We are a consumer brand selling household appliances under our own name, and we need a robot vacuum and mop built for us under contract. Our buyers live in flats with hard floors and low rugs. They want the floor swept and vacuumed daily while they are out. They empty the dust themselves, and change worn parts with no more than a screwdriver.

The robot steers round furniture, stops at stairs and when lifted, and returns to our existing dock. The dock and the remote control both signal by infrared. A clip-on water tank with a cloth will be designed afterwards to fit under the robot's rear. The robot must carry it, but it is not part of this order. Hair, sand and fluff are normal. Fingers must not reach fast-moving parts, even while the dust container is out.

| Need | Target or limit |
|---|---|
| Yearly volume | 60,000 |
| Body diameter, without flexible parts | 360 mm at most |
| Height | 95 mm at most |
| Mass with empty tank and cloth | 2.6 kg at most |
| Swept width | 300 mm at least |
| Dust held | 300 ml, 0.15 kg |
| Suction pressure | 1,000 Pa (0.01 bar) |
| Travel speed | 0.25 m/s at least |
| Running time | 90 minutes at 20 W |
| Rug edges and sills crossed | 5 mm |
| Tank and cloth | 140 g empty, 110 ml of water |
| Dock contacts | sprung, 67 mm apart, 45 mm behind the robot's nose, working 8 to 12 mm above the floor; 19 V, 0.6 A |
| Safety | IEC 60335-2-2 |

## Design

## What the limits demand

With tank and bin full the robot may weigh 2.6 + 0.11 + 0.15 = 2.9 kg, or 28 N. Four cases govern:

- **A 5 mm sill.** A 63 mm tyre meets its edge 17 mm ahead of the axle. With all the weight on two wheels, each needs 14 N × 17 mm = 0.24 N m.
- **A collision.** At 0.28 m/s it carries ½ × 2.9 × 0.28² = 0.11 J.
- **Running time.** 20 W for 90 minutes takes 30 Wh.
- **Stairs.** The robot must stop before its front support passes the edge.

## Fitting everything into a 320 mm disc

From front to back come a caster, the battery, the inlet under the bin, and the blower. The driven wheels stand beside the bin, 248 mm apart, so the robot turns almost about its own centre.

| Choice | Taken | Rejected, and why |
|---|---|---|
| Pick-up | side brushes, rubber scraper, narrow inlet | A driven roller: 5 W more draws 25 W against the brief's 20, and 32 Wh then last 77 minutes; even 2.6 Ah cells would give only 91 |
| Side brushes | two, 89 mm from the midline, 85 mm reach | One: with the scraper it covers about 250 mm of the 300 needed |
| Battery | ahead of the wheels | Behind them: moving 200 g back by 160 mm shifts the balance about 14 mm, of an estimated 18 mm in hand |
| Wheels | sprung trailing arms | Fixed axles: when the belly rests on a rug, the tyres lose their grip |

Having no roller costs pick-up on carpet. Whether low rugs still come clean stays open: if trials say no, a roller and a larger battery are needed.

## Wheels that follow the floor

Each gearbox is also the suspension arm and swings about its motor's axis. The motor only turns in place, so its leads hardly flex. The arm turns 20°, which lowers the wheel 16 mm. A long spring pulls with 5.5 N on a horn 29 mm above the pivot and gives 5.5 × 29 / 49 = 3.3 N at the tyre. A striker on the arm presses a microswitch late in the drop, which reports a lifted robot.

Four spur stages give 66:1. The 5,600 rpm motor turns the wheel at 85 rpm, or 0.28 m/s. At two thirds efficiency its 2.3 mN m become 0.10 N m. At the driver's 0.4 A limit, 6 mN m become about 0.26 N m, just above the sill's 0.24.

The load path at that peak:

- **Last gear:** 0.26 N m / 11.9 mm = 22 N on teeth 4.5 mm wide. With a form factor near 0.3, that is 22 / (4.5 × 0.7 × 0.3) = 23 MPa, which acetal bears for short peaks.
- **Axle:** weight and traction make 16 N, 6 mm outside the outer bush's centre. 97 N mm on 3.95 mm of steel is 16 MPa.
- **Outer bush:** 16 × 19.5 / 13.5 = 23 N, plus at most 22 × 4.5 / 13.5 = 7 N from the gear, on 4 × 4 mm, or 1.9 MPa.

Traction also pushes the arm down. I estimate that the body starts to rise at about 0.15 N m. That is above the rated torque but below the peak, and still to be tested. If the arm then reaches its switch, the pivot must sit lower.

## Sweeping toward a small inlet

The brushes turn inward at 150 rpm through 34:1. Motor torque of 1.2 mN m gives 0.03 N m, or 0.35 N at the tip. They share their pinion and first two gears with the wheels. A V-shaped rubber blade, 154 mm across and 0.3 mm above the floor, funnels dirt to a 63 × 12 mm inlet.

## Air through the bin

The inlet opens straight up into the bin, and a flap keeps dust in when the fan stops. Air then passes the filter, the blower and a foam mat, and leaves through sixteen vents. These have about 1,200 mm² together, against the inlet's 756 mm².

A 60 mm impeller at 15,000 rpm has a tip speed of 47 m/s. At 0.3 to 0.5 of ρu² it makes 800 to 1,300 Pa. Its rated 5 mN m is 7.9 W, from a 10 W brushless motor with ball bearings.

The bin's rear wall and the blower's mouth slope by 5.4°, so their seal closes only as the bin seats and is not scraped on the way down. Six bars, 4.9 mm apart, guard the mouth while the bin is out.

## Touching and seeing obstacles

The bumper travels 4 mm and cuts a light barrier after 1 mm. The other 3 mm last only 11 ms at full speed, and two springs of about 1 N absorb about 0.01 J. Four chassis ribs therefore take the rest of the blow.

Infrared pairs and the dock's receiver look through a tinted window. Four drop sensors look down near the rim. The front two see an edge about 25 mm before the trailing roller reaches it, but only 7 mm before if the caster still points forward after reversing. Whenever it sets off forward, the controller therefore holds it to 0.05 m/s for the first 100 mm, in a slight curve that starts the caster swinging. That is eleven times the caster's 9 mm trail, which should bring it round, and 7 mm then last 0.14 s. Tests must confirm that it stops within them. No sensor looks behind, so the controller lets it reverse only over floor it has just crossed, or 0.3 m out of its dock. That takes its tail 0.3 + 0.32 = 0.62 m from the dock, and the instructions ask for 1 m of floor without stairs in front of it.

## Materials and processes at 60,000 a year

| Pieces | Material | Process and what it asks |
|---|---|---|
| Shells, bumper, gear cases, wheel housings, hubs, blower | ABS | injection moulding; draft, even walls, gates off locating faces |
| Gears, bumper sleeves, caster swivel | acetal | injection moulding; low friction |
| Caster roller, brush hubs and covers | PA6 | injection moulding; hubs moulded over the bristles |
| Impeller | PA6-GF30 | moulded round a brass bush |
| Bin, window, lenses, start key | PC | injection moulding |
| Tyres | TPE | moulded over the hubs |
| Scraper lip | rubber | pressed |
| Seals | foam, felt | die-cut |
| Wheel axles, caster stem | C10C steel | cold-headed, knurled, zinc-plated |
| Scraper retainer; charging pads | stainless steel; nickel-plated brass | stamped |
| Springs | spring steel | coiled |

Motors, battery, switches, bushes, pins, filters and screws are bought.

## Power and leads

The pack has four 18650 cells: 14.6 V × 2.2 Ah = 32 Wh. The fan takes 14.6 V × 0.8 A = 11.7 W; I estimate 4.5 W for the wheels, 2.5 for the brushes and 1 for the electronics. The charger delivers 16.8 V × 0.5 A = 8.4 W, within the dock's 11.4 W.

The main board lies over the battery. No lead runs through the dusty air. Battery, switch and brush motors have a larger plug family, so no sensor's plug fits a brush supply.

## Building and servicing

Wheel arms, brush drives and blower are built on the bench, then lowered into the chassis and screwed from above. The main board, bumper, front board and bin follow. Eight screws from below hold the top; the front two also pass through the brush drives. Scraper, battery and brushes go on last, from below.

The user lifts the bin out under the lid and the filter out of the bin without tools. A screwdriver is enough for the rest: two screws free the battery cover, one each brush and five the scraper.

## Check against the brief

| Target | Verdict |
|---|---|
| 60,000 a year | processes suit it; tooling not costed |
| Diameter 360 mm | met: 321 mm over the buffer strip |
| Height 95 mm | met: 91 mm |
| Mass 2.6 kg | not shown: an estimated 2.35 kg and 0.14 kg of tank and cloth make 2.49 kg, only 4 % under; a first robot must be weighed |
| Swept width 300 mm | met: 2 × (89 + 85) = 348 mm |
| Dust 300 ml | met by calculation: 118 × 59 × 53 mm, less 32 ml for chimney and cover, leaves about 337 ml. Even if the 68 × 15 × 27 mm above the chimney stay empty, 337 − 28 = 309 ml are left, to be confirmed by filling a bin. A bin 6 mm lower would hold only about 295 ml, and the flap needs some of it |
| Suction 1,000 Pa | to be tested; the estimate straddles it, and if it falls short the impeller must grow |
| Speed 0.25 m/s | met: 0.28 m/s |
| 90 minutes at 20 W | met when new, 96 minutes; at 80 % capacity 77 are left, and the user can change the worn pack by undoing two screws |
| 5 mm sill | to be tested: torque suffices by only about a tenth, grip is uncertain, and the caster's dome, 4.6 mm up, must slide over. If it sticks, gearing, tread or dome must change |
| Tank | missed until its catch is designed: where the tank's clips grip the chassis, how firmly they hold its 250 g, and how 110 ml fit under a floor 10 mm up, must be worked out together with the tank. The balance is to be tested: a full tank 95 mm behind the axle leaves it about 6 mm ahead of the axle |
| Dock contacts | met: pads 67 mm apart, 19 mm long, centred 46 mm behind the nose, 9.6 mm up |
| Stops at stairs and when lifted | missed in reverse: no sensor sees an edge behind the robot, so the chassis needs a drop sensor at its rear; the rest is to be tested: full speed leaves 25 mm, or 0.09 s, and a caster that still points forward leaves only 7 mm |
| Steering, dock and remote | to be tested; the infrared receiver must first be placed on the front board, and the buyer asked for the signals' codes |
| Fingers | met: gaps of 4.9 mm at the blower and 3 mm at the vents stop the 12 mm test finger |
| Hair, sand, fluff, daily use | not shown: the brushed motors' life must be checked against some 550 hours a year, and seals tried with dirt |
| IEC 60335-2-2 | to be tested |

There is no rear wheel, so the robot tips back when its rear is pressed down. A rear wheel would take the tank's room, so this stays open: the chassis needs a skid beside the tank.

## Not yet safe near stairs

The slow start and the limit on reversing belong to the controller's program, and both must first pass trials at a stair's edge. Until then they hold up release, since a falling robot can hit someone. The tank's catch, the rear drop sensor and the skid, none of which the model that follows has, hold up the chassis mould.

design.py (build123d, millimetres) builds the pieces and their assembly, and ends with product, the parts list, where each made piece names the folder of its shop programs. Its other words: bodies: what moves as one, the first standing still; joins: how the copies of a body hold; joints: a tree, each at 0 in the pose drawn; stops: copies that meet at the end of a range; couples: gears, screws, belts and cables; followers: pushed along until they touch; rolls: how it runs on the floor; springs: their two ends; cables: drawn only; order: each copy with the way it comes from, and how far; show: about six seconds of the product at work; along: threaded on before the wire is fixed; bends: pressed aside as the other moves; yearly: how many are made in a year; spec: the ratings, loads, sizes and flows of such a product; drives: what moves each axis; tools: tool points with their payload. Part 1 of 3:

FILE: design.py
"""It stands on its wheels; its front is -y and its left is +x."""

from functools import cache
from math import acos, atan2, cos, degrees, dist, pi, radians, sin, tan

from build123d import *


SIDES = (1, -1)
HAND = {1: "left", -1: "right"}
WALL, THIN, DRAFT = 2.5, 1.6, 0.6  # shells, small mouldings, degrees
BIG, SMALL = 2.9, 2.2  # thread-forming screws
PILOT, CLEAR, BOSS = {BIG: 2.3, SMALL: 1.7}, {BIG: 3.2, SMALL: 2.4}, {BIG: 5.8, SMALL: 4.8}

# Body
BODY_R, HEIGHT = 160, 91
FLAT_R, RIM_R, LEDGE_R = 127, 150, 152.4
UNDER_Z, LEDGE_Z, RIM_Z, SEAM_Z = 10, 17, 20, 26
SPLIT_Y, BUMPER_END_Y, SPLIT_ANGLE = 9, 0, 30  # the slanted gap between rear shell and bumper
FAN_Y, BULGE_R, BULGE_Z, BULGE_FLARE = 108, 38, 8, 33
RIM_SCREWS = [(s * x, y) for x, y in ((148.5, 16), (70.5, 132)) for s in SIDES]
SEATS, SEAT_D, SEAT_Z = [(s * 98, 99.5) for s in SIDES], 16.6, 11
SHELL_SCREW_Z, POST_Z, FRONT_WALL_R = 23.5, 26, 148
RAMP_AT, RAMP_HEADING, RAMP_SLOPE = (106.5, -44), 41, 11  # the facet ahead of each wheel
DISH_AT, DISH_FLOOR_R, DISH_BLEND, DISH_Z, DISH_EDGE_R, DISH_FLARE = (88, -88), 23, 18, 17.4, 143.6, 62
DISH_BAND_R, NOOK = 38.5, [(125, -48.5), (125, -37.8), (129.6, -37.8)]  # the eased edge of a dish; the recess beside a side sensor
SWITCH_AT, SWITCH_RECESS, SWITCH_Z = (-91, 63.5), (16.5, 23), 15
SWITCH_BEZEL, SWITCH_CUT, ROCK = (15, 21), (13, 19.2), 24  # KCD1 rocker switch

# Top
TOP_R, SHOULDER_Z, SHOULDER_R, DECK_Z = 152.5, 82.5, 6.5, 86
BAY, BAY_Z, NOTCH_X = (-70.5, 70.5, -25.2, 65), 40, 28.5  # the well for the bin
PROP_AT, SCOOP_X, SCOOP_Y, SCOOP_Z = (13, -114.5), 20, 141, 77
HINGE_X, HINGE_Y, HINGE_D, HINGE_ARM, HINGE_BAR, LID_OPEN, LID_STOP_T = 46, -50, 4.8, 66, 76, 100, 3.5
LID_EDGE_Y, FASCIA_EDGE_Y, LID_RIB_X, MAGNET_AT, MAGNET = HINGE_Y + 10.4, HINGE_Y + 9, 56, (0, 131), (8, 3)
FASCIA_SCREWS, FASCIA_SCREW_Z = [(0, HINGE_Y), *((s * x, y) for x, y in ((92, HINGE_Y), (48, -120)) for s in SIDES)], 78
KEY_AT, KEY_D, KEY_TRAVEL, KEY_BOARD, KEY_SCREW_X, KEY_BOARD_Z = (0, -95), 21, 1.2, (40, 22), 15, 75.4
KEY_TIP, KEY_GAP, TACT_SWITCH_H, KEY_CUSHION, KEY_GROOVE_Z, BUZZER_AT = (4, 3), 0.3, 5, (21.6, 27.8, 3), 84.5, (-24, -92.5)
APRON_R, APRON_ARCS, BAFFLE_AT = 142, (42, 64), (55, 78)
VENT_XS, VENT_W, VENT_ZS, VENT_FOAM_T = [11 + 5 * k for k in range(8)], 3, (34, 60), 4

# Bumper
BUMPER_R, BUMPER_WALL, BUMPER_Z, BUMP = 159.4, 2.4, 16.6, 4
LOW_RIM_IN, LOW_RIM_T, LOW_RIM_SCREW_R, LOW_RIM_ANGLES = 150.6, 2, 155.5, (-70, -35, 0, 35, 70)
LOW_RIM_PADS, LOW_RIM_NOTCHES = ((20.8, 28.4), (75.5, 83.3)), ((8.5, 19), (55, 73.5))
SLEEVE_AT, SLEEVE_D, SLEEVE_SINK, TONGUE_W, TONGUE_ZS = (56, -127), 5.4, 1.5, 11, (30, 32.5)
BUMPER_LIP_R, SKID_ARC, SKID_RIB, STOP_RIB_XS = 149, (77, 84), 82, (17, 66)
BUMP_SPRING_X, BUMP_SPRING_YS, BUMP_SPRING_Z, BUMP_SPRING_D, BUMP_WIRE = 11, (-154, -130), 36.5, 6, 0.5
BARRIER_AT, VANE_GAP, WINDOW_X, WINDOW_ZS, BUFFER_ZS, BUFFER_ARC = (29, -141), 1, 105, (45, 59), (24, 34), 84
EYE_ANGLES, EYE_PITCH, EYE_R, EYE_MOUTH_R, EYE_PEG = (5.5, 18), 11, 138.5, 151, 27  # the obstacle sensors

# Battery
COVER, COVER_R, COVER_T, EAR_Z = (-49, 49, -100, -26), 13, 2, 18.6
COVER_SCREWS = [(-63, -67.5), (55.5, -73)]
CELL_BAY, CELL_BAY_Z, PACK, PACK_Y, PLUG_WINDOW = (-46, 46, -97.5, -28.8), 33, (74, 67.4, 19), -63.15, (20, 45, -84, -51)

# Inlet and scraper
INLET, DUCT_Z = (-31.5, 31.5, -18.5, -6.5), 20
VEE_Y, VEE_X, VEE_ANGLE, VEE_W, VEE_END_Y, VEE_R = 5.8, 43.3, 54, 12, -38.6, 13
LIP_T, LIP_Z, RETAINER_T, LIP_COLLAR = 1, 0.3, 0.8, (4, 0.8)
SCRAPER_SCREWS = [(-57, -25), (-33, 0.5), (0, 0.5), (33, 0.5), (57, -25)]

# Caster, charging pads and drop sensors
CASTER_Y, CASTER_R, TRAIL, ROLLER_D, ROLLER_W = -120.5, 19.3, 9, 15, 17
CASTER_ROOF_Z, STEM_D, STEM_TOP_Z, ROLLER_PIN = 31, 4, 39, (2.5, 24)
PAD, PAD_HOLE, PAD_T, PAD_Z = (26, 41, -124, -105), (24.6, 42.6, -126, -103), 0.5, 9.6
PAD_CREASE_Y, PAD_SKEW, PAD_NOSE = -120.5, 14, 24
PAD_SCREW, PAD_SEAT_Z, PAD_LEG_W, PAD_FRAME_Z, PAD_LAP = (47, -110.5), 18.6, 11, 16, 1.2
PAD_WIRE_AT, PAD_WIRE_D = (48.5, -114.2), 1.2
CLIFF_R, CLIFF_ANGLES, CLIFF_SIZE, CLIFF_Z, CLIFF_EYE = 140.5, (13.5, 69, -13.5, -69), (20, 7.4), 16.5, 5
CLIFF_EAR, CLIFF_SEAT_Z, CLIFF_FLANGE, LENS, LENS_TAPER = 14, 25, 1.4, (6.4, 4.2), 3

# Gears: (module, driving teeth, driven teeth) of each stage
WHEEL_STAGES = [(0.5, 12, 34), (0.5, 12, 36), (0.6, 12, 33), (0.7, 12, 34)]
BRUSH_STAGES = [*WHEEL_STAGES[:2], (0.6, 12, 48)]
SHIFT, BACKLASH, PIN_D, END_PLAY = 0.35, 0.06, 2, 0.2
GEAR_GATE_R, GEAR_GATE_D, GATE_ROOM, THRUST_D = 2.35, 1.2, 0.6, 3.2  # the stub of a gear's gate turns freely round a narrow thrust land
WHEEL_PIN_L, WHEEL_PIN_LEVELS, BRUSH_PIN_L, BRUSH_PIN_ZS = 14, (0.1, 0.2, 3.8), 12, (22.5, 21.2)
GEAR_LEVELS = [(0.6, 3.1, 6.4), (3.6, 6.1, 9.9), (6.6, 9.6, 14.6)]  # from the motor's wall: wheel, pinion, end
AXLE_GEAR_LEVELS, PINION_LEVELS = (10.1, 14.6), (0.3, 4.3)
MOTOR_SCREW_R, MOTOR_NOSE_D = 8.5, 6.4  # face of 370 and 500 size motors

# Wheels and suspension
TYRE_D, TYRE_W, TYRE_X, AXLE_Y, BLOCKS, TREAD, HUB_R = 63, 16, 116, 5, 44, 1.2, 27.5
AXLE_Z = TYRE_D / 2
OPENING, OPENING_STEP = (112, 134, -36.5, 40.5), (94.5, -20.5, 28)
ARM_X, ARM_SEAM, ARM_W, ARM_R, FENDER_R, FENDER_END = 95, 8.5, 18.2, 15, 34, 34.5
PIVOT_Y, PIVOT_Z, DROP, COLLAR_D, STUB_D, MOTOR_D = -44, 44, 20, 28, 4.6, 24.4
ARM_SCREWS, ARM_SCREW_Z, LOBE_R = [(19, -13), (54, 3.5), (18, 14)], 5.4, 4.6
HORN_AT, HORN_R, HORN_T, STRIKER_L = (-8, 29), 3, 3.5, 28.5
WELL, WELL_STEP, WELL_Z, ROOF_Z, ROOF_T = (93.6, 134.5, -62, 41), (115, -37), 29, 66, 2.5
HOUSING_SCREWS, ANCHOR_Y, SPRING_D, SPRING_WIRE = [(86.5, 20), (123, 48), (104, -69)], 28, 6.5, 0.7
AXLE_D, AXLE_HEX, AXLE_SEAT_D, AXLE_LEVELS, WHEEL_BUSH = 3.95, 5.5, 3.6, (6.5, 11.9, 16, 25.6, 35), (4, 7, 4)
DROP_SWITCH, DROP_PEGS = (12.8, 6.5, 5.8), [(s * 3.25, -1.7) for s in SIDES]  # D2F-L microswitch
LEVER_AT, LEVER, LEVER_FREE, LEVER_SWING, DROP_SWITCH_X = (5.6, 4), (12.8, 0.3, 3.7), 18, 20.5, 118.4

# Side brushes
BRUSH_AT, BRUSH_R, BRUSH_HUB_D, BRUSH_HOLE_D, SOCKET_R, TUFT_W = (89, -89), 85, 25, 28, 23, 4.2
TUFT_T, TUFT_ROOT_R, DROOP, BRUSH_SEAT_Z, BRUSH_HUB_Z, SQUARE = 1.6, 14, 7.8, 9, 16.6, 4.2
DISH_SCREW = (83, -63)
BRUSH_CASE_Z, BRUSH_LID_Z, BRUSH_BUSH, BRUSH_MOTOR_D = 21, 33.1, (6, 9, 4), 32
BRUSH_LID_SCREWS, BRUSH_POST = [(-25, -21), (18, 8)], (2, -22)  # from the brush's axis

# Bin
BIN, BIN_ZS, BIN_WALL, BIN_DRAFT, BIN_FLANGE = (-61, 61, -20.6, 60), (22, 76), 2.2, 1, 4
BIN_SLOPE, BIN_GUIDE_X, BIN_RUNNER_X, GRIP, GRIP_DEPTH = 5.4, 42, 35, (-15, 15, -13, 6), 6
BIN_COVER_ZS, CATCH_Z, HANDLE_Y, HANDLE_X, HANDLE_T = (77.4, 79.4), 64, 19, 43, 3.5
FLAP_Y, FLAP_Z, FLAP_L, FLAP_T, FLAP_PIN_D, FLAP_OPEN = -16, 46.75, 11.2, 1.5, 2.5, 60
FLAP_FORK_XS, FLAP_NECK = (36.2, 38.4), 1.9
FILTER_YS, FILTER_TOP_Z, FILTER_RIM, OUTLET = (40, 52), 74.3, 2, (-22, 22, 48, 61)
FILTER_TAPE = (8, 3)
KEEPERS = [(s * (HANDLE_X + 3.6), HANDLE_Y + 4.3) for s in SIDES]

# Blower, from its own axis
IMPELLER_R, BLADES, EYE_D, FAN_ZS, FAN_PLATE, MOUTH_Y = 30, 9, 28, (31, 46), 2, 61.3 - FAN_Y
IMPELLER_BUSH, GRILLE_BARS, MOUTH_RIM = (2.99, 5, 8), 6, 5
FAN_MOUNTS, FAN_SCREWS = [(-32, 32), (-39, -23), (41, -28)], [(-12.5, 34.5), (-29, -26.3), (43, -7.5)]
FAN_MOTOR_SCREW_R, EXHAUST, GROMMET_T, GROMMET_SET = 8, (16, 40, 34), 2, 1.5

# Boards
BOARD_T, MAIN, MAIN_Z = 1.6, (-47, 47, -108, -31), 42
MAIN_SCREWS = [(s * 41.5, y) for y in (-36.5, -91) for s in SIDES]
FRONT_RS, FRONT_ARC, FRONT_Z, FRONT_LEAD = (127, 149.5), 29, 44, (0, -131)
POWER_SOCKETS = ("battery", "switch", "left brush", "right brush")  # JST XH, so that no sensor's or pad's plug fits them; the others are JST PH
SOCKETS = {  # on the main board: x, y, poles, turn. The battery's faces down into its bay
    "battery": (36, -67.5, 3, 90), "switch": (-24, -36, 2, 0), "fan": (-10, -36, 4, 0), "front": (-4, -103, 8, 0), "key": (13, -103, 3, 0),
    **{f"{HAND[s]} {name}": (s * x, y, poles, turn) for s in SIDES for name, x, y, poles, turn in (
        ("wheel", 42, -48.5, 5, 90), ("drop", 42, -60, 2, 90), ("side cliff", 42, -69.5, 3, 90), ("brush", 42, -79.5, 2, 90),
        ("front cliff", 26, -103, 3, 0), ("pad", 38, -103, 2, 0))}}


def step(start, length, angle):
    return start[0] + length * cos(radians(angle)), start[1] + length * sin(radians(angle))


def ahead(r, angle):
    """A place at radius r, so many degrees to the left of straight ahead."""
    return step((0, 0), r, angle - 90)


def heading(a, b):
    return degrees(atan2(b[1] - a[1], b[0] - a[0]))


def bin_back(z):
    """Where the bin's sloping rear wall stands at that height."""
    return BIN[3] + BIN_GROW - (BIN_ZS[1] - z) * tan(radians(BIN_SLOPE))


def mouth_face(z):
    """The blower's mouth slopes as the bin does."""
    return MOUTH_Y + (z - OUTLET[2]) * tan(radians(BIN_SLOPE))


def centres(stage):
    return stage[0] * (stage[1] + stage[2]) / 2


def wheel_shafts():
    """Motor, three gear pins and axle, from the arm's pivot: backward and up."""
    first = step((0, 0), centres(WHEEL_STAGES[0]), 10)
    second = step(first, centres(WHEEL_STAGES[1]), -8)
    axle = (AXLE_Y - PIVOT_Y, AXLE_Z - PIVOT_Z)
    a, b, c = centres(WHEEL_STAGES[2]), centres(WHEEL_STAGES[3]), dist(second, axle)
    third = step(second, a, heading(second, axle) + degrees(acos((a * a + c * c - b * b) / (2 * a * c))))
    return [(0, 0), first, second, third, axle]


def brush_shafts():
    """Motor, two gear pins and output of the left brush, from the brush's axis."""
    second = step((0, 0), centres(BRUSH_STAGES[2]), 225)
    first = step(second, centres(BRUSH_STAGES[1]), 150)
    return [step(first, centres(BRUSH_STAGES[0]), 72), first, second, (0, 0)]


def phases(shafts, stages, last=0):
    """How far each gear of a train is turned when its teeth mesh."""
    turns = [last]
    for a, b, (_, driver, driven) in reversed(list(zip(shafts, shafts[1:], stages))):
        line = heading(b, a)
        turns.insert(0, line + 180 + 180 / driver - (turns[0] - line) * driven / driver)
    return turns


WHEEL_SHAFTS, BRUSH_SHAFTS = wheel_shafts(), brush_shafts()
AXLE = WHEEL_SHAFTS[-1]
MOTOR_TURN, BRUSH_MOTOR_TURN = heading(*WHEEL_SHAFTS[:2]) + 90, heading(*BRUSH_SHAFTS[:2]) + 90
MOTOR_SCREWS = [step((0, 0), s * MOTOR_SCREW_R, MOTOR_TURN) for s in SIDES]
BRUSH_MOTOR_SCREWS = [step(BRUSH_SHAFTS[0], s * MOTOR_SCREW_R, BRUSH_MOTOR_TURN) for s in SIDES]
FAN_MOTOR_SCREWS = [step((0, 0), FAN_MOTOR_SCREW_R, 120 * k) for k in range(3)]
SPRING_X, SPRING_Y, SPRING_Z = ARM_X + ARM_SEAM - HORN_T / 2, PIVOT_Y + HORN_AT[0] + HORN_R, PIVOT_Z + HORN_AT[1]
STRIKE_Y = PIVOT_Y + STRIKER_L * sin(radians(DROP)) + HORN_R  # the back of the striker when the wheel hangs free
LEVER_REACH = DROP_SWITCH_X + LEVER_AT[0] - ARM_X - ARM_W
DROP_SWITCH_AT = (DROP_SWITCH_X, STRIKE_Y + LEVER[1] / 2 + LEVER_AT[1] - LEVER_REACH * tan(radians(LEVER_SWING - LEVER_FREE)))
DROP_SWITCH_Z = ROOF_Z + ROOF_T + DROP_SWITCH[2] / 2
LID_STOP_Y = HINGE_Y - (HEIGHT - DECK_Z) * (1 - cos(radians(LID_OPEN))) / sin(radians(LID_OPEN))
KEY_TIP_Z = KEY_BOARD_Z + BOARD_T + TACT_SWITCH_H + KEY_GAP
HANDLE_Z = BIN_COVER_ZS[1] + HANDLE_T / 2
BIN_GROW = (BIN_ZS[1] - BIN_ZS[0]) * tan(radians(BIN_DRAFT))
IMPELLER_Z = FAN_ZS[0] + FAN_PLATE + 2.4
DISH_EAR = (DISH_SCREW[0] - BRUSH_AT[0], DISH_SCREW[1] - BRUSH_AT[1])


# ---------------------------------------------------------------- sketches and features

def outline(*corners):
    """A closed sketch through corners (x, y), or (x, y, radius) where they are rounded."""
    with BuildSketch() as sketch:
        Polygon(*(c[:2] for c in corners), align=None)
        for x, y, r in (c for c in corners if len(c) == 3 and c[2] > 0):
            fillet(sketch.vertices().sort_by_distance((x, y, 0))[0], r)
    return sketch.sketch


def oblong(x0, x1, y0, y1, r=0, by=0):
    """A rectangle with corner radius r, grown all round by so much."""
    (x0, x1), (y0, y1), r = sorted((x0, x1)), sorted((y0, y1)), r and r + by
    return outline((x0 - by, y0 - by, r), (x1 + by, y0 - by, r), (x1 + by, y1 + by, r), (x0 - by, y1 + by, r))


def centred(at, size, r=0, by=0):
    return oblong(at[0] - size[0] / 2, at[0] + size[0] / 2, at[1] - size[1] / 2, at[1] + size[1] / 2, r, by)


def discs(places, d):
    with BuildSketch() as sketch:
        Circle(d / 2)
    return [Pos(*at) * sketch.sketch for at in places]


def disc(d, at=(0, 0)):
    return discs([at], d)[0]


def slot(a, b, width):
    """A sketch with round ends about a and b."""
    with BuildSketch() as sketch:
        SlotCenterToCenter(dist(a, b), width, rotation=heading(a, b))
    return Pos((a[0] + b[0]) / 2, (a[1] + b[1]) / 2) * sketch.sketch


def belt(circles, by=0):
    """The outline of a belt laid anticlockwise round circles (x, y, r); a negative r makes a hollow."""
    rings = [(x, y, r + by) for x, y, r in circles]
    pairs = list(zip(rings, rings[1:] + rings[:1]))
    normals = [heading(a, b) - degrees(acos((a[2] - b[2]) / dist(a[:2], b[:2]))) for a, b in pairs]
    with BuildSketch() as sketch:
        with BuildLine():
            for (a, b), before, after in zip(pairs, normals[-1:] + normals, normals):
                wrap = (after - before) % 360 - (360 if a[2] < 0 else 0)
                ThreePointArc(*(step(a, a[2], before + wrap * f) for f in (0, 0.5, 1)))
                Line(step(a, a[2], after), step(b, b[2], after))
        make_face()
    return sketch.sketch


def sector(r0, r1, a0, a1, ease=0):
    """A piece of a ring between two angles from straight ahead; its outer arc is shorter by ease at each end."""
    with BuildSketch() as sketch:
        with BuildLine():
            inner = ThreePointArc(*(ahead(r0, a) for a in (a0, (a0 + a1) / 2, a1)))
            outer = ThreePointArc(*(ahead(r1, a) for a in (a0 + ease, (a0 + a1) / 2, a1 - ease)))
            Line(inner @ 0, outer @ 0)
            Line(inner @ 1, outer @ 1)
        make_face()
    return sketch.sketch


def grown(sketch, by):
    return Face(sketch.face().outer_wire().offset_2d(by, kind=Kind.INTERSECTION))


def prism(sketch, start, end, taper=DRAFT, plane=Plane.XY):
    """The sketch extruded from one level of the plane to another; its walls lean in by the taper on the way."""
    way = 1 if end > start else -1
    with BuildPart() as body:
        extrude(Pos(0, 0, start) * sketch, abs(end - start), dir=(0, 0, way))
        if taper:
            draft(body.faces().filter_by(Plane.XY, reverse=True), Plane.XY.offset(start), way * taper)
    return plane.location * body.part


def pad(sketches, start, end, taper=DRAFT, plane=Plane.XY, mode=Mode.ADD):
    """Extruded bosses, ribs or walls on the piece that is being built."""
    add([prism(s, start, end, taper, plane) for s in (sketches if isinstance(sketches, list) else [sketches])], mode=mode)


def pocket(sketches, start, end, taper=DRAFT, plane=Plane.XY):
    pad(sketches, start, end, taper, plane, Mode.SUBTRACT)


def pins(places, d, start, end, taper=0):
    """Round posts, or the cores of holes."""
    post = prism(disc(d), start, end, taper)
    return [Pos(*at) * post for at in places]


def cut(*features):
    """Takes several pockets or patterns of holes out of the piece at once."""
    add([solid for f in features for solid in (f if isinstance(f, list) else [f])], mode=Mode.SUBTRACT)


def holes(places, d, start, end):
    cut(pins(places, d, start, end))


def pilots(places, screw, start, end):
    """The tapered cores of holes in which thread-forming screws bite."""
    return pins(places, PILOT[screw] + 0.1, start, end, DRAFT)


def lead_ins(places, d, level, way, size=0.4):
    """Chamfers at the mouths of holes that run from that level up (1) or down (-1)."""
    pocket(discs(places, d + 2 * size), level, level + way * (size + 0.1), 45)


def bush_seat(at, bush, face, proud=0):
    """A press seat for a bush: bore, diameter, length. The bush's face stands so much proud of it."""
    _, d, length = bush
    pocket(disc(d - 0.08, at), face - length, face, -DRAFT)
    lead_ins([at], d, face - proud, -1, 0.3)


def gate_ring(at, face, way):
    """Room for the stub of a gear's gate, sunk up (1) or down (-1) round the thrust land."""
    pocket(disc(2 * GEAR_GATE_R + GEAR_GATE_D + GATE_ROOM, at) - disc(THRUST_D, at), face, face + way * GATE_ROOM, 0)


def pin_seat(at, floor, mouth):
    """A gear's pin is shut in between two of these."""
    pocket(disc(PIN_D + 0.02, at), floor, mouth, -DRAFT)


def turned(*corners):
    """The profile (r, z) revolved about z, with its seam toward the back."""
    with BuildPart() as body:
        revolve(Plane.YZ * outline(*corners), Axis.Z)
    return body.part


def tube(bore, d, length):
    with BuildPart() as body:
        pad(disc(d) - disc(bore), 0, length, 0)
    return body.part


def other_hand(piece, plane):
    with BuildPart() as body:
        mirror(piece, plane)
    return body.part


def mirrored(places):
    return [(s * x, y) for s in SIDES for x, y in places]


def shifted(places, origin):
    return [(origin[0] + x, origin[1] + y) for x, y in places]


FRONT_VIEW = Plane.XZ.offset(0)  # sketches in x and z; its levels run toward the front
SIDE_VIEW = Plane.YZ  # sketches in y and z; its levels run along x


# ---------------------------------------------------------------- chassis

def front_zone(y, by=0):
    """All that lies ahead of the two slanted lines which meet the outline at y."""
    y, slope = y + by / cos(radians(SPLIT_ANGLE)), tan(radians(SPLIT_ANGLE))
    return outline((-200, -200), (200, -200), (200, y + 40 * slope), (120, y - 40 * slope), (-120, y - 40 * slope), (-200, y + 40 * slope))


@cache
def dish(s, t=0):
    """The hollow in which a side brush turns, grown by t. It opens toward the rim."""
    x, y = DISH_AT
    corners = [(x, y), step((x, y), 80, -DISH_FLARE), (x + 80, y)]
    ring = [(s * u, v, DISH_FLOOR_R + DISH_BLEND + t) for u, v in corners]
    with BuildPart() as hollow:
        pad(belt(ring[::s]), -4 - t, DISH_Z + t, 0)
        fillet(hollow.edges().group_by(Axis.Z)[-1], DISH_BLEND + t)
        r, z = DISH_BAND_R + 0.2 * t, UNDER_Z + t
        add(Pos(s * x, y) * turned((0, z - 8), (r + 4, z - 8), (r + 4, z - 1.6), (r - 6, z + 2.4), (0, z + 2.4)))
        add(turned((0, 0), (DISH_EDGE_R + t, 0), (DISH_EDGE_R + t, 30), (0, 30)), mode=Mode.INTERSECT)
    return hollow.part


def seat_outline(x, y, by):
    """A raised seat, with a flat toward the back."""
    return Pos(x, y) * Rot(0, 0, 90 + (51 if x > 0 else -51)) * (disc(SEAT_D + 2 * by) & oblong(-20, 7.6 + by, -20, 20))


@cache
def underside(t):
    """The room under the chassis, reaching t into its wall."""
    lean, flare = 0.2 * t, radians(BULGE_FLARE)
    with BuildPart() as room:
        add(turned((0, -8 - t), (190 + t, -8 - t), (190 + t, RIM_Z + t), (RIM_R - lean, RIM_Z + t), (FLAT_R - lean, UNDER_Z + t), (0, UNDER_Z + t)))
        pocket(front_zone(SPLIT_Y, -t), LEDGE_Z + t, 40, 0)
        for s in SIDES:
            ramp = Plane((s * RAMP_AT[0], RAMP_AT[1], UNDER_Z + t), z_dir=Vector(-s * cos(radians(RAMP_HEADING)), sin(radians(RAMP_HEADING)), 1 / tan(radians(RAMP_SLOPE))))
            add(prism(oblong(s * (92 - t), s * (132 + t), -58 - t, -30 + t), 0, 30, 0).split(ramp, Keep.BOTTOM))
            add(dish(s, t))
        pocket(disc(2 * (BULGE_R - t * (1 - sin(flare)) / cos(flare)), (0, FAN_Y)), BULGE_Z + t, 30, -BULGE_FLARE)
        pocket([seat_outline(x, y, -0.75 * t) for x, y in SEATS], SEAT_Z + t, 30, -5)
    return room.part


def well(s, by):
    """The inside of a wheel's well and housing."""
    (x0, x1, y0, y1), (x, y) = WELL, WELL_STEP
    return outline((s * (x0 - by), y0 - by, 2 + by), (s * (x + by), y0 - by, 2 + by), (s * (x + by), y - by),
                   (s * (x1 + by), y - by, 1 + by), (s * (x1 + by), y1 + by, 1 + by), (s * (x0 - by), y1 + by, 2 + by))


def wheel_opening(s):
    (x0, x1, y0, y1), (x, front, back) = OPENING, OPENING_STEP
    return outline((s * x0, y0), (s * x1, y0), (s * x1, y1), (s * x0, y1), (s * x0, back, 2.5), (s * x, back), (s * x, front), (s * x0, front, 5))


def saddles(s):
    """The two ribs that carry a wheel arm: x from, x to, half width, diameter of the seat."""
    return [(s * (WELL[0] - 2), s * (WELL[0] - 0.2), COLLAR_D / 2 + 2, COLLAR_D + 0.4), (s * (WELL_STEP[0] + 0.2), s * (WELL_STEP[0] + 2), 4, STUB_D + 0.3)]


def cover_ears(x):
    """The battery cover's two ears, from x outward."""
    (xa, ya), (xb, yb), r = *COVER_SCREWS, 7.3
    return [outline((-x, ya + 12), (xa + 4, ya + 12, 2), (xa + 4, ya + r), (xa - r, ya + r, 7), (xa - r, ya - r, 7), (xa + 4, ya - r), (xa + 4, ya - 13, 2), (-x, ya - 13)),
            outline((x, yb - r), (xb + r, yb - r, 7), (xb + r, yb + r, 7), (x, yb + r))]


def vee(front, back, end_y):
    """A band along the scraper, between two distances behind the retainer's rear edge."""
    def edge(by):
        x, y = VEE_X + by * tan(radians(VEE_ANGLE / 2)), VEE_Y + by
        tip, r = x + (y - end_y) / tan(radians(VEE_ANGLE)), max(VEE_R + by, 5)
        return [(-tip, end_y, 0), (-x, y, r), (x, y, r), (tip, end_y, 0)]
    nose = edge(front)
    if back - front > 6:
        nose[0], nose[-1] = (*nose[0][:2], 3), (*nose[-1][:2], 3)
    return outline(*nose, *edge(back)[::-1])


def cliff_place(angle):
    """A drop sensor lies along the rim, with its ear toward the nearer brush."""
    return Pos(*ahead(CLIFF_R, angle)) * Rot(0, 0, angle + (180 if (angle > 0) == (abs(angle) > 45) else 0))


CLIFF_SCREWS = [tuple((cliff_place(a) * Pos(CLIFF_EAR, 0)).position)[:2] for a in CLIFF_ANGLES]
BRUSH_POSTS = mirrored(shifted([BRUSH_POST], BRUSH_AT))
FAN_POSTS = shifted(FAN_MOUNTS, (0, FAN_Y))


def chassis_works():
    """Walls, ribs and bosses that stand on the chassis"""
    foot, roof, caster = BULGE_Z, CELL_BAY_Z + 2, (0, CASTER_Y)
    with BuildPart() as works:
        # Battery bay, with the ledge and ears for its cover, and posts for the main board
        pad(oblong(*CELL_BAY, 10, 2.1), foot, roof)
        pad(oblong(*COVER, COVER_R, 2.2), foot, UNDER_Z + COVER_T + 2.2)
        pad([grown(ear, 2) for ear in cover_ears(COVER[1] + 0.3)], foot, EAR_Z + 2)
        pad(discs(COVER_SCREWS, BOSS[BIG]), EAR_Z + 9, EAR_Z, -DRAFT)
        pad(discs(MAIN_SCREWS, BOSS[BIG]), MAIN_Z, CELL_BAY_Z, -DRAFT)
        # Caster housing, with the seats of the bumper's springs
        pad(disc(2 * CASTER_R + 4.4, caster), foot, CASTER_ROOF_Z + WALL)
        pad(oblong(-10, 10, CELL_BAY[2] - 5, CELL_BAY[2]), foot, CASTER_ROOF_Z + WALL)
        pad(disc(2 * STEM_D, caster), STEM_TOP_Z, CASTER_ROOF_Z, -DRAFT)
        for s in SIDES:
            x, y = s * BUMP_SPRING_X, BUMP_SPRING_YS[1]
            pad(oblong(x - 4.6, x + 4.6, y - 4, y + 1.8) - oblong(x - 3.2, x + 3.2, y - 5, y), BUMP_SPRING_Z + 4, CASTER_ROOF_Z + 1, -DRAFT)
        # Wheel wells and saddles
        pad([well(s, WALL + 0.2) - well(s, 0) for s in SIDES], foot, WELL_Z)
        pad([oblong(x0, x1, PIVOT_Y - half, PIVOT_Y + half) for s in SIDES for x0, x1, half, _ in saddles(s)], WELL_Z, PIVOT_Z - 0.2)
        # Inlet duct, the tub that closes the bin's well below, and the ribs that carry and guide the bin
        pad(oblong(*INLET, 2, 3), DUCT_Z, foot, -DRAFT)
        add(prism(oblong(*BAY, 6, 2.3), BAY_Z - 0.2, foot, -DRAFT) - prism(oblong(*BAY, 6, 0.7), BAY_Z - 0.2, foot))
        pad(oblong(0.6 - NOTCH_X, NOTCH_X - 0.6, BAY[3] + 0.7, BAY[3] + 2.3), BAY_Z - 0.2, FAN_ZS[1] - 1)
        x0, x1, y0, y1 = BAY
        ribs = [oblong(x0 - 1.2, x1 + 1.2, y - 0.7, y + 0.7) for y in (14, 46)] + [oblong(s * BIN_GUIDE_X - 0.7, s * BIN_GUIDE_X + 0.7, y0 - 1.2, y1 + 1.2) for s in SIDES]
        seat = oblong(*BIN[:2], BIN[2] + 0.2, bin_back(BIN_ZS[0]), 0, 0.3)
        add(prism(Sketch() + ribs, BIN_ZS[0] + 8, foot, -DRAFT) - prism(seat, BIN_ZS[0], BIN_ZS[0] + 9, -8))
        # Sockets of the drop sensors, and the switch's recess
        pad([cliff_place(a) * centred((0, 0), CLIFF_SIZE, 0.6, 1.7) for a in CLIFF_ANGLES], CLIFF_SEAT_Z, foot, -DRAFT)
        pad(centred(SWITCH_AT, SWITCH_RECESS, 0.5, 2), foot, SWITCH_Z + 1.8)
        pad([oblong(s * PAD_HOLE[0], s * PAD_HOLE[1], *PAD_HOLE[2:], 0, 1.5) for s in SIDES], PAD_FRAME_Z, foot, -DRAFT)
        # Ribs that stiffen the floor behind the wheels and round the blower
        spokes = [slot(step((0, 0), r, a), step((0, 0), RIM_R - 3, a), 1.4) for a, r in ((33, 96), (53, 80), (127, 80), (147, 124))]
        pad([*spokes, sector(119.3, 120.7, 123, 154), sector(119.3, 120.7, -154, -133)], RIM_Z + 1, foot, -DRAFT)
        # Walls behind the bumper and behind the rear seam, which keep dust out
        pad([sector(BODY_R - 6.5, BODY_R - 4.5, *arc) for arc in ((100, 148), (156, 204), (212, 260))], SEAM_Z + 4, RIM_Z + 1, -DRAFT)
        pad([sector(FRONT_WALL_R - 2, FRONT_WALL_R, *arc) for arc in ((-SKID_RIB - 1, -38), (-32, -3), (3, 32), (38, SKID_RIB + 1))], TONGUE_ZS[0] - 1, foot, -DRAFT)
        # Ribs that take the bumper's blow at the end of its travel, and two on which its flanks slide
        stops = [oblong(s * x - 0.9, s * x + 0.9, -BODY_R, -100) - disc(2 * FRONT_WALL_R - 2) for s in SIDES for x in STOP_RIB_XS]
        add([prism(rib, TONGUE_ZS[0] - 1, LEDGE_Z, -DRAFT) & (Pos(0, BUMP) * bumper_room(BUMPER_WALL)) for rib in stops])
        pad([slot(ahead(FRONT_WALL_R - 1, s * SKID_RIB), ahead(LEDGE_R - 1.3, s * SKID_RIB), 1.6) for s in SIDES], TONGUE_ZS[0] - 0.2, LEDGE_Z, -DRAFT)
        # Screw bosses: places, diameter, height
        bosses = [(RIM_SCREWS, 11, POST_Z + 1), (SEATS, 9.2, POST_Z + 1), (mirrored([DISH_SCREW]), 11, BRUSH_CASE_Z), (BRUSH_POSTS, BOSS[BIG], BRUSH_LID_Z),
                  (mirrored([SLEEVE_AT]), 8, TONGUE_ZS[0] - 0.2), (FAN_POSTS, 6.4, FAN_ZS[0] - GROMMET_SET), (mirrored(HOUSING_SCREWS), BOSS[BIG], WELL_Z),
                  (CLIFF_SCREWS, BOSS[SMALL] + 0.6, CLIFF_SEAT_Z), (mirrored([PAD_SCREW]), BOSS[SMALL] + 0.6, PAD_SEAT_Z), (SCRAPER_SCREWS, BOSS[SMALL], DUCT_Z)]
        add([boss for places, d, top in bosses for boss in pins(places, d, top, foot, -DRAFT)])
        add(underside(WALL / 2), mode=Mode.SUBTRACT)
    return works.part


def chassis_recesses(by=0):
    """What is hollowed from below: the battery's bay, ledge and ears, the caster's and the switch's recess, and the screws' wells."""
    caster, below = (0, CASTER_Y), BULGE_Z - 1
    return [prism(oblong(*CELL_BAY, 10, by), below, CELL_BAY_Z + by),
            prism(oblong(*COVER, COVER_R, 0.3 + by) - disc(2 * CASTER_R + 2.2 - 3 * by, caster), below, UNDER_Z + COVER_T + by, 0),
            *(prism(grown(ear, 0.4 + by), below, EAR_Z + by) for ear in cover_ears(COVER[1] + 0.3)),
            prism(disc(2 * (CASTER_R + by), caster), below, CASTER_ROOF_Z + by),
            prism(centred(SWITCH_AT, SWITCH_RECESS, 0.5, by), below, SWITCH_Z + by),
            *pins(RIM_SCREWS, 7.6 + by, below, SHELL_SCREW_Z + by, DRAFT), *pins(SEATS, 6.4 + by, below, SHELL_SCREW_Z + by, DRAFT),
            *pins(mirrored([DISH_SCREW]), 7.6 + by, below, BRUSH_CASE_Z - 2 + by, DRAFT)]


def pad_opening(s):
    """The hole round a charging pad. A shelf in it backs the pad's free edge"""
    x0, x1, y0, y1 = PAD_HOLE
    shelf = prism(oblong(s * (x0 - 1), s * (PAD[0] + PAD_LAP), PAD_CREASE_Y + 1, PAD[3]), PAD_Z + PAD_T + 0.3, UNDER_Z + WALL, 0)
    return prism(oblong(s * x0, s * x1, y0, y1), BULGE_Z - 1, PAD_SEAT_Z, -DRAFT) - shelf


def make_chassis():
    caster, below = (0, CASTER_Y), BULGE_Z - 1
    with BuildPart() as chassis:
        # The floor, with its bevel, ledge, dishes, bulge and seats
        add(underside(WALL))
        cut(underside(0))
        pad(disc(2 * BODY_R - 3) - (front_zone(SPLIT_Y) - disc(2 * LEDGE_R)), 0, 40, 0, mode=Mode.INTERSECT)
        # The rim that meets the top shell, closed at both ends
        rim = turned((BODY_R - WALL, RIM_Z), (BODY_R, RIM_Z, 1.1), (BODY_R - 0.1, SEAM_Z), (BODY_R - WALL + 0.1, SEAM_Z))
        ends = prism(front_zone(SPLIT_Y, 1.8), RIM_Z + 2, SEAM_Z, 0) & prism(disc(2 * BODY_R - 2) - disc(2 * RIM_R), RIM_Z + 2, SEAM_Z, 0)
        add(rim + ends - prism(front_zone(SPLIT_Y), below, 40, 0))
        # Ribs behind the scraper and beside the charging pads
        pad(vee(1.5, 3.4, DISH_AT[1] + DISH_BAND_R + 0.1), UNDER_Z + 0.1, UNDER_Z - 1.2, 10)
        pad(discs(SCRAPER_SCREWS, LIP_COLLAR[0]), UNDER_Z, UNDER_Z - LIP_COLLAR[1], 2)  # the retainer seats on these
        pad([oblong(s * x, s * (x + w), *PAD_HOLE[2:]) for s in SIDES for x, w in ((PAD_HOLE[0], -1.4), (PAD_HOLE[1], 1.4))], UNDER_Z + WALL + 0.6, PAD_Z, 0)
        add(chassis_works())
        cut(chassis_recesses())
        cut(prism(disc(2 * CASTER_R + 1.6, caster), below, 20, 0) & underside(0.7), prism(oblong(*INLET, 2, 1), UNDER_Z, UNDER_Z + 1.2, 45))
        # The eased edges of the wheel openings, and the nooks beside the side sensors
        cut([prism(grown(wheel_opening(s), 0.7), below, WELL_Z, 0) & underside(0.5) for s in SIDES])
        cut([prism(outline(*((s * x, y, 0.5) for x, y in NOOK[::-s])), below, WELL_Z, 0) & underside(0.7) for s in SIDES])
        # Openings
        cut([prism(wheel_opening(s), below, WELL_Z - 6, 0) for s in SIDES],
            [pad_opening(s) for s in SIDES],
            prism(oblong(*INLET, 2), UNDER_Z, DUCT_Z, -DRAFT),
            [prism(cliff_place(a) * centred((0, 0), CLIFF_SIZE, 0.6, 0.25), CLIFF_SEAT_Z, below) for a in CLIFF_ANGLES],
            prism(centred(SWITCH_AT, SWITCH_CUT), SWITCH_Z, SWITCH_Z + 3, 0),  # KCD1 cut-out
            prism(oblong(*PLUG_WINDOW, 4), CELL_BAY_Z, CELL_BAY_Z + 3, 0),  # lets two fingers reach the battery's plug
            prism(centred((0, COVER[3]), (6, 2 * GATE_ROOM)), below, UNDER_Z + COVER_T, 0),  # room for the stub of the cover's gate
            pins(mirrored([BRUSH_AT]), BRUSH_HOLE_D, below, BRUSH_CASE_Z),
            pins([ahead(LOW_RIM_SCREW_R, a) for a in LOW_RIM_ANGLES], 16, below, RIM_Z + 1),  # room for the bumper's bosses
            [prism(disc(d, (PIVOT_Y, PIVOT_Z)), x0 - s, x1 + s, 0, SIDE_VIEW) for s in SIDES for x0, x1, _, d in saddles(s)])
        # Holes for screws and the caster's stem, and seats that locate the top shell's posts and the bumper's sleeves
        cut(pins(RIM_SCREWS + SEATS + mirrored([DISH_SCREW]), CLEAR[BIG], below, POST_Z),
            pins(RIM_SCREWS + SEATS, BOSS[BIG] + 0.8, POST_Z + 1, POST_Z, 15),
            pins(mirrored([SLEEVE_AT]), SLEEVE_D + 0.15, TONGUE_ZS[0], TONGUE_ZS[0] - 0.2 - SLEEVE_SINK),
            pins([caster], STEM_D + 0.2, CASTER_ROOF_Z, STEM_TOP_Z), pins([caster], STEM_D + 1, CASTER_ROOF_Z, CASTER_ROOF_Z + 0.5, 45),
            pilots(COVER_SCREWS, BIG, EAR_Z, EAR_Z + 9),
            pilots(MAIN_SCREWS, BIG, MAIN_Z, CELL_BAY_Z + 1.4),
            pilots(mirrored(HOUSING_SCREWS[:2]), BIG, WELL_Z, UNDER_Z + 4.5),
            pilots(FAN_POSTS[:1], BIG, FAN_ZS[0] - GROMMET_SET, RIM_Z + 0.5), pilots(FAN_POSTS[1:], BIG, FAN_ZS[0] - GROMMET_SET, UNDER_Z + 6),
            pilots(mirrored([HOUSING_SCREWS[2], SLEEVE_AT]) + BRUSH_POSTS, BIG, BRUSH_LID_Z, DISH_Z + 1.6),
            pilots(CLIFF_SCREWS, SMALL, CLIFF_SEAT_Z, DISH_Z + 1.6),
            pilots(mirrored([PAD_SCREW]), SMALL, PAD_SEAT_Z, UNDER_Z + 1.6),
            pilots(SCRAPER_SCREWS, SMALL, below, DUCT_Z - 1.6))
    return chassis.part


def make_battery_cover():
    top = UNDER_Z + COVER_T
    with BuildPart() as cover:
        pad(oblong(*COVER, 0, 30), UNDER_Z, top, 0)
        add([dish(s, COVER_T) - prism(oblong(*COVER, 0, 0.3), top, EAR_Z, 0) for s in SIDES])
        pad(oblong(*COVER, COVER_R) + cover_ears(COVER[1] - 2) - disc(2 * CASTER_R + 2.8, (0, CASTER_Y)), UNDER_Z, EAR_Z, 0, mode=Mode.INTERSECT)
        pad(discs(COVER_SCREWS, 9.2), EAR_Z, UNDER_Z + 0.5, -DRAFT)
        add([dish(s) for s in SIDES], mode=Mode.SUBTRACT)
        pocket(discs(COVER_SCREWS, 6.3), UNDER_Z - 1, EAR_Z - THIN)
        holes(COVER_SCREWS, CLEAR[BIG], UNDER_Z, EAR_Z)
        # A cradle for the pack
        pad([oblong(s * (PACK[0] / 2 + 0.1), s * (PACK[0] / 2 + 1.7), PACK_Y - 24, PACK_Y + 24) for s in SIDES], top, top + 12)
    return cover.part


def make_scraper_lip():
    """Its blade skims the floor from tip to tip; the bristles bend as they flick past its wings."""
    with BuildPart() as lip:
        pad(vee(0.15, 1.3, VEE_END_Y), UNDER_Z, LIP_Z, 0)
        pad(vee(-VEE_W, 1.3, VEE_END_Y), UNDER_Z, UNDER_Z - LIP_T, 0)
        holes(SCRAPER_SCREWS, LIP_COLLAR[0] + 0.2, 0, UNDER_Z)
    return lip.part


def make_scraper_retainer():
    with BuildPart() as strip:
        pad(vee(-VEE_W, 0, VEE_END_Y), 0, RETAINER_T, 0)
        corners = strip.edges().filter_by(Axis.Z).sort_by(Axis.X)
        fillet([corners[0], corners[-1]], 0.6)
        holes(SCRAPER_SCREWS, CLEAR[SMALL], 0, RETAINER_T)
    return strip.part


PAD_BEND_R = 0.8
PAD_CREASE = Pos((PAD[0] + PAD[1]) / 2, PAD_CREASE_Y, PAD_Z) * Rot(0, 0, PAD_SKEW)


@cache
def make_left_charging_pad():
    (x0, x1, y0, y1), r, t, top = PAD, PAD_BEND_R, PAD_T, PAD_SEAT_Z
    nose = [step((0, 0), 12, 180 - PAD_NOSE), step(step((0, t), t * tan(radians(PAD_NOSE / 2)), 0), 12, 180 - PAD_NOSE)]
    with BuildPart() as contact:
        # The face, whose nose follows the bevel
        face = outline((25, 0), (25, t), (t * tan(radians(PAD_NOSE / 2)), t, r), nose[1], nose[0], (0, 0, r + t))
        add(PAD_CREASE * prism(face, -15, 15, 0, SIDE_VIEW))
        pad(outline((x0, y0, 0.4), (x1 - r - t, y0, 0.4), (x1 - r - t, y1), (x0, y1, 0.4)), 0, top, 0, mode=Mode.INTERSECT)
        # The springy leg and its foot
        leg = outline((x1 - 3, PAD_Z), (x1, PAD_Z, r + t), (x1, top, r), (PAD_SCREW[0] + 3.5, top), (PAD_SCREW[0] + 3.5, top + t),
                      (x1 - t, top + t, r + t), (x1 - t, PAD_Z + t, r), (x1 - 3, PAD_Z + t))
        pad(leg, -y1, PAD_LEG_W - y1, 0, FRONT_VIEW)
        holes([PAD_SCREW], CLEAR[SMALL], top, top + t)
        holes([PAD_WIRE_AT], PAD_WIRE_D, top, top + t)  # the lead is hooked through it and soldered
    return contact.part


def make_right_charging_pad():
    return other_hand(make_left_charging_pad(), Plane.YZ)


def cliff_outline():
    length, width = CLIFF_SIZE
    return outline((-length / 2, -width / 2, 0.6), (CLIFF_EAR + 3.6, -width / 2, 3), (CLIFF_EAR + 3.6, width / 2, 3), (-length / 2, width / 2, 0.6))


def pad_seal_outline():
    x0, x1, y0, y1 = PAD_HOLE
    return oblong(x0 - 1.5, x1 + 1.2, y0 - 1.5, y1 + 1.5, 1) - oblong(PAD[1] - PAD_T - 0.2, x1 + 2, PAD[3] - PAD_LEG_W - 0.2, y1 + 2)


def make_pad_seal():
    """Foam that keeps dust out behind a charging pad"""
    with BuildPart() as seal:
        pad(pad_seal_outline(), -1, 1, 0)
    return seal.part


def make_sensor_holder():
    """An opaque cup with a chamber for the emitter and one for the receiver, so that no light passes straight between them."""
    top = CLIFF_SEAT_Z + CLIFF_FLANGE
    with BuildPart() as holder:
        pad(centred((0, 0), CLIFF_SIZE, 0.6), CLIFF_SEAT_Z, CLIFF_Z)
        pad(cliff_outline(), CLIFF_SEAT_Z, top, 0)
        pocket([oblong(s * 0.8, s * 8.8, -2.5, 2.5, 0.6) for s in SIDES], top, CLIFF_Z + THIN)
        pocket(oblong(-2, 2, -2.5, 2.5), top, top - 2, 0)  # room for the wire ends
        pocket([centred((s * CLIFF_EYE, 0), LENS, 1) for s in SIDES], CLIFF_Z, CLIFF_Z + THIN, LENS_TAPER)
        holes([(CLIFF_EAR, 0)], CLEAR[SMALL], CLIFF_SEAT_Z, top)
    return holder.part


def make_sensor_lens():
    """It passes infrared only, and closes a chamber flush, so that dust can be wiped off."""
    with BuildPart() as lens:
        pad(centred((0, 0), LENS, 1, -0.08), 0, THIN, LENS_TAPER)
    return lens.part


# ---------------------------------------------------------------- top shell, lid and fascia

def side_wall(r, z0, by, inner_r=0, fall=0):
    """The round body from z0 up to its shoulder, less a wall of thickness by."""
    lean = (SHOULDER_Z - z0) * tan(radians(DRAFT))
    return turned((inner_r, z0 - bool(by)), (r - by, z0 - bool(by)), (r - by - lean, SHOULDER_Z - by - fall, SHOULDER_R - by), (inner_r, SHOULDER_Z - by + fall))


def at_hinges(width, y0, y1, r=0):
    return [oblong(s * HINGE_X - width / 2, s * HINGE_X + width / 2, y0, y1, r) for s in SIDES]


def bay_notch():
    return prism(oblong(-NOTCH_X, NOTCH_X, BAY[3] - 3, BAY[3] + 5), BAY_Z - 1, OUTLET[3] + 6.5)


def vents():
    return [oblong(s * x - VENT_W / 2, s * x + VENT_W / 2, *VENT_ZS, 1.2) for s in SIDES for x in VENT_XS]


def scoop(by=0):
    """Room for two fingertips under the lid's rear edge."""
    return prism(oblong(-SCOOP_X, SCOOP_X, SCOOP_Y, BODY_R + 10, 5, by), DECK_Z, SCOOP_Z - by, 3)

def make_top_shell():
    deck, posts = DECK_Z - WALL, RIM_SCREWS + SEATS + mirrored([DISH_SCREW])
    key_screws = shifted(mirrored([(KEY_SCREW_X, 0)]), KEY_AT)
    with BuildPart() as shell:
        # The rear wall and its shoulder, closed at both ends
        add(side_wall(BODY_R, SEAM_Z, 0))
        add(side_wall(BODY_R, SEAM_Z, WALL) - (prism(front_zone(SPLIT_Y, 1.8), SEAM_Z - 2, DECK_Z, -DRAFT) - prism(disc(2 * RIM_R + 2), SEAM_Z - 2, DECK_Z)), mode=Mode.SUBTRACT)
        pad(disc(2 * TOP_R), SHOULDER_Z - 1, DECK_Z, 0)
        pocket(disc(2 * (TOP_R - WALL)), SHOULDER_Z - 4, deck, 0)
        pocket(front_zone(SPLIT_Y), SEAM_Z - 1, deck)
        # The well for the bin, notched for the blower's mouth
        pad(oblong(*BAY, 6, WALL), deck, BAY_Z)
        add(bay_notch(), mode=Mode.SUBTRACT)
        # Posts, cups and ribs under the deck
        pad(discs(posts, BOSS[BIG]), POST_Z, deck + 0.5, -DRAFT)
        props = [centred(at, (7, 1.3)) + centred(at, (1.3, 7)) for at in mirrored([PROP_AT])]  # they stand on the caster's housing
        pad(props, CASTER_ROOF_Z + WALL, deck + 0.5, -DRAFT)
        add(scoop(2.2) & (side_wall(BODY_R, SEAM_Z, WALL / 2) + prism(disc(2 * TOP_R - WALL), SHOULDER_Z - 3, deck + 0.5, 0)))
        pad(at_hinges(HINGE_BAR + 4.6, LID_STOP_Y + 1, HINGE_Y + 4.7, 1), deck, DECK_Z - 4.8)
        pad(discs(FASCIA_SCREWS, 11), deck, FASCIA_SCREW_Z)
        pad(disc(MAGNET[0] + 4, MAGNET_AT), deck, DECK_Z - 5)
        pad(disc(KEY_CUSHION[1] + 4, KEY_AT) - disc(KEY_CUSHION[0] - 3, KEY_AT), deck, KEY_GROOVE_Z - 2, 0)
        pad(discs(key_screws, BOSS[SMALL]), KEY_BOARD_Z + BOARD_T, deck, -DRAFT)
        ribs = [oblong(x - 0.75, x + 0.75, -135, BAY[2] - 1) for x in (-32, 32)] + [oblong(-BAFFLE_AT[0], BAFFLE_AT[0], y - 0.75, y + 0.75) for y in (BAFFLE_AT[1], FAN_Y + 14)]
        pad(ribs + [oblong(s * (BAY[1] + 1), s * 142, 47, 48.5) for s in SIDES], deck, deck - 7)
        # Walls that shut the blower in, against its noise
        (x, y), half = BAFFLE_AT, WALL / 2
        walls = [oblong(s * x - half, s * x + half, BAY[3] + 1, 139) + oblong(s * x, s * 128, y - half, y + half) for s in SIDES]
        pad(walls, deck, POST_Z + 1, 0.5)
        pocket(oblong(*BAY, 6, 2.9), POST_Z, BAY_Z)  # they step back for the chassis' tub
        # The front wall behind the bumper: it clears the window, and comes down beside the wheels
        pad(sector(APRON_R - WALL, APRON_R, -APRON_ARCS[0] - 1, APRON_ARCS[0] + 1), deck, WINDOW_ZS[1] + 3)
        (start, jog), inner, outer = APRON_ARCS, APRON_R - WALL, APRON_R + WALL
        stretches = [(inner, APRON_R, start, jog - 1), (inner, outer, jog - 1, jog), (APRON_R, outer, jog, 90)]
        pad([Sketch() + [sector(r0, r1, *sorted((s * a, s * b))) for r0, r1, a, b in stretches] for s in SIDES], deck, BAY_Z - 4)
        # Walls beside the wheels, and ribs that hold the wheel-drop switches on their pegs
        pad([oblong(s * 85, s * (85 + WALL), BAY[2] + 4, 42) for s in SIDES], deck, BAY_Z - 4)
        pad([centred(at, (10, 1.5)) for at in mirrored([DROP_SWITCH_AT])], deck, ROOF_Z + ROOF_T + DROP_SWITCH[2] + 0.6)
        pocket(oblong(*BAY, 6), DECK_Z, BAY_Z - 1)
        pocket(oblong(*BAY, 6, 1.2), DECK_Z, DECK_Z - 1.3, 45)  # leads the bin in
        cut(scoop())
        pocket(discs(FASCIA_SCREWS, BOSS[BIG] + 1.2), DECK_Z, FASCIA_SCREW_Z + 2, 2)
        # Troughs for the lid's hinge bars, and the walls that the open lid leans on
        for s in SIDES:
            x0, x1 = s * HINGE_X - HINGE_BAR / 2 - 0.3, s * HINGE_X + HINGE_BAR / 2 + 0.3
            pocket(disc(HINGE_D + 0.4, (HINGE_Y, DECK_Z)), x0, x1, 0, SIDE_VIEW)
        pocket(at_hinges(HINGE_ARM + 0.8, HINGE_Y - HINGE_D / 2 - 1, HINGE_Y), DECK_Z, DECK_Z - 1, 40)
        pad(at_hinges(HINGE_ARM, LID_STOP_Y - LID_STOP_T, LID_STOP_Y, 1), HEIGHT, DECK_Z, -DRAFT)
        back = HINGE_Y + HINGE_D / 2 + 0.2  # a lip behind each bar keeps it from climbing out
        pad(at_hinges(HINGE_ARM, back, back + 3), DECK_Z, DECK_Z + 0.6, 0)
        pocket(vents(), -FAN_Y - 36, -BODY_R - 1, 0, FRONT_VIEW)
        holes([MAGNET_AT], MAGNET[0] + 0.1, DECK_Z, DECK_Z - MAGNET[1] - 0.1)
        holes([KEY_AT], 16, DECK_Z, deck)
        pocket(disc(KEY_CUSHION[1] + 0.4, KEY_AT) - disc(KEY_CUSHION[0] - 0.4, KEY_AT), DECK_Z, KEY_GROOVE_Z, 0)
        holes([BUZZER_AT, *(step(BUZZER_AT, 4.2, 60 * k + 30) for k in range(6))], 2.4, DECK_Z, deck)  # the sound leaves by the lid's seam
        holes(FASCIA_SCREWS, CLEAR[BIG], FASCIA_SCREW_Z, DECK_Z)
        cut(pilots(key_screws, SMALL, KEY_BOARD_Z, deck - 0.7))
        cut(pilots(posts, BIG, POST_Z, POST_Z + 16))
        pocket(discs(posts, 3.8), DECK_Z, POST_Z + 17.5)
    return shell.part


@cache
def top_disc():
    """Lid and fascia together make one shallow dish."""
    with BuildPart() as top:
        add(turned((0, DECK_Z), (TOP_R, DECK_Z), (TOP_R - 0.1, HEIGHT, 3.5), (0, HEIGHT)))
        add(turned((0, DECK_Z), (TOP_R - WALL, DECK_Z), (TOP_R - WALL - 0.1, HEIGHT - WALL, 1.2), (0, HEIGHT - WALL)), mode=Mode.SUBTRACT)
    return top.part


def make_lid():
    r, under = HINGE_D / 2, HEIGHT - WALL
    nose = step((HINGE_Y, DECK_Z), r, 115)
    arm = outline(step((HINGE_Y, DECK_Z), r - 0.3, 90), (nose[0] + (HEIGHT - nose[1]) / tan(radians(25)), HEIGHT), (LID_EDGE_Y + 1, HEIGHT),
                  (LID_EDGE_Y + 1, DECK_Z + 0.8), (HINGE_Y, DECK_Z + 0.8))
    haunch = outline((LID_EDGE_Y, under), (LID_EDGE_Y, DECK_Z + 0.8), (LID_EDGE_Y + 8, DECK_Z + 0.8), (LID_EDGE_Y + 34, under))
    with BuildPart() as lid:
        add(top_disc())
        pocket(oblong(-170, 170, -170, LID_EDGE_Y), DECK_Z, HEIGHT, 0)
        pocket(oblong(-SCOOP_X, SCOOP_X, TOP_R - 8, TOP_R + 2), DECK_Z, under - 0.6, 0)  # over the scoop
        for s in SIDES:
            pad(arm, s * HINGE_X - HINGE_ARM / 2, s * HINGE_X + HINGE_ARM / 2, 0, SIDE_VIEW)
            pad(disc(HINGE_D, (HINGE_Y, DECK_Z)), s * HINGE_X - HINGE_BAR / 2, s * HINGE_X + HINGE_BAR / 2, 0, SIDE_VIEW)
        pad(haunch, 12 - TOP_R, TOP_R - 12, 0, SIDE_VIEW)  # spreads the load of the arms over the lid's width
        pad(oblong(*BAY, 6, 5.4) - oblong(*BAY, 6, 4), under, DECK_Z + 0.2, 0)
        pad([oblong(s * x - 0.7, s * x + 0.7, LID_EDGE_Y + 2, 130) for s in SIDES for x in (LID_RIB_X, LID_RIB_X - 24)], under, DECK_Z + 0.2, 0)
        # Two fins hold the bin down on its gasket
        pad([centred((s * LID_RIB_X, HANDLE_Y - 4), (1.8, 58)) for s in SIDES], under, BIN_COVER_ZS[1] + 0.1)
        pad(disc(MAGNET[0] + 3.4, MAGNET_AT), under, DECK_Z + 0.1, 0)
        holes([MAGNET_AT], MAGNET[0] + 0.1, DECK_Z, DECK_Z + MAGNET[1] + 0.1)
    return lid.part


def make_fascia():
    """It holds the ends of the lid's hinge bars down in their troughs."""
    with BuildPart() as fascia:
        add(top_disc())
        pocket(outline((FASCIA_EDGE_Y, DECK_Z), (170, DECK_Z), (170, HEIGHT), (FASCIA_EDGE_Y - 0.8, HEIGHT), (FASCIA_EDGE_Y, HEIGHT - 0.8)), -170, 170, 0, SIDE_VIEW)
        pocket(at_hinges(HINGE_ARM + 2.4, LID_STOP_Y - LID_STOP_T - 1.2, 0, 2.2), DECK_Z, HEIGHT, 0)
        pad(discs(FASCIA_SCREWS, BOSS[BIG]), FASCIA_SCREW_Z + 2, HEIGHT - WALL, -DRAFT)
        cut(pilots(FASCIA_SCREWS, BIG, FASCIA_SCREW_Z + 2, HEIGHT - 1.8))
        holes([KEY_AT], KEY_D + 0.8, DECK_Z, HEIGHT)
        lead_ins([KEY_AT], KEY_D + 0.8, HEIGHT, -1, 0.8)
    return fascia.part


def make_exhaust_filter():
    """A mat of open-celled foam, as it lies behind the vents: it muffles the air and keeps fluff out."""
    x, (low, high) = VENT_XS[-1] + 5, VENT_ZS
    with BuildPart() as mat:
        add(side_wall(BODY_R, SEAM_Z, WALL) - side_wall(BODY_R - VENT_FOAM_T, SEAM_Z, WALL))
        pad(oblong(-x, x, FAN_Y, BODY_R), low - 3, high + 3, 0, mode=Mode.INTERSECT)
    return mat.part


def make_start_key():
    """A translucent cap. A foam ring holds its flange up against the fascia, and the deck takes a hard push."""
    r, under, low, tip = KEY_D / 2, HEIGHT - WALL, DECK_Z + KEY_TRAVEL, KEY_TIP_Z + KEY_TIP[1]
    with BuildPart() as key:
        add(turned((0, HEIGHT - THIN), (1, HEIGHT - THIN), (1.05, tip), (2.05, tip), (2.1, HEIGHT - THIN, 0.4), (r - THIN - 0.1, HEIGHT - THIN, 0.4), (r - THIN, low),
                   (r + 2.5, low), (r + 2.5, under), (r + 0.15, under), (r + 0.1, HEIGHT, 0.8), (0, HEIGHT)))
    return key.part


def make_key_cushion():
    return tube(*KEY_CUSHION)


def make_key_tip():
    """Rubber, just clear of the tact switch: it gives once the switch has clicked."""
    with BuildPart() as tip:
        pad(disc(KEY_TIP[0]), 0, KEY_TIP[1], 0)
    return tip.part


# ---------------------------------------------------------------- bumper

def window_opening(by=0):
    """The infrared window's outline, which widens toward the back"""
    return prism(oblong(-WINDOW_X, WINDOW_X, *WINDOW_ZS, 3, by), BODY_R + 1, 105, -1, FRONT_VIEW)
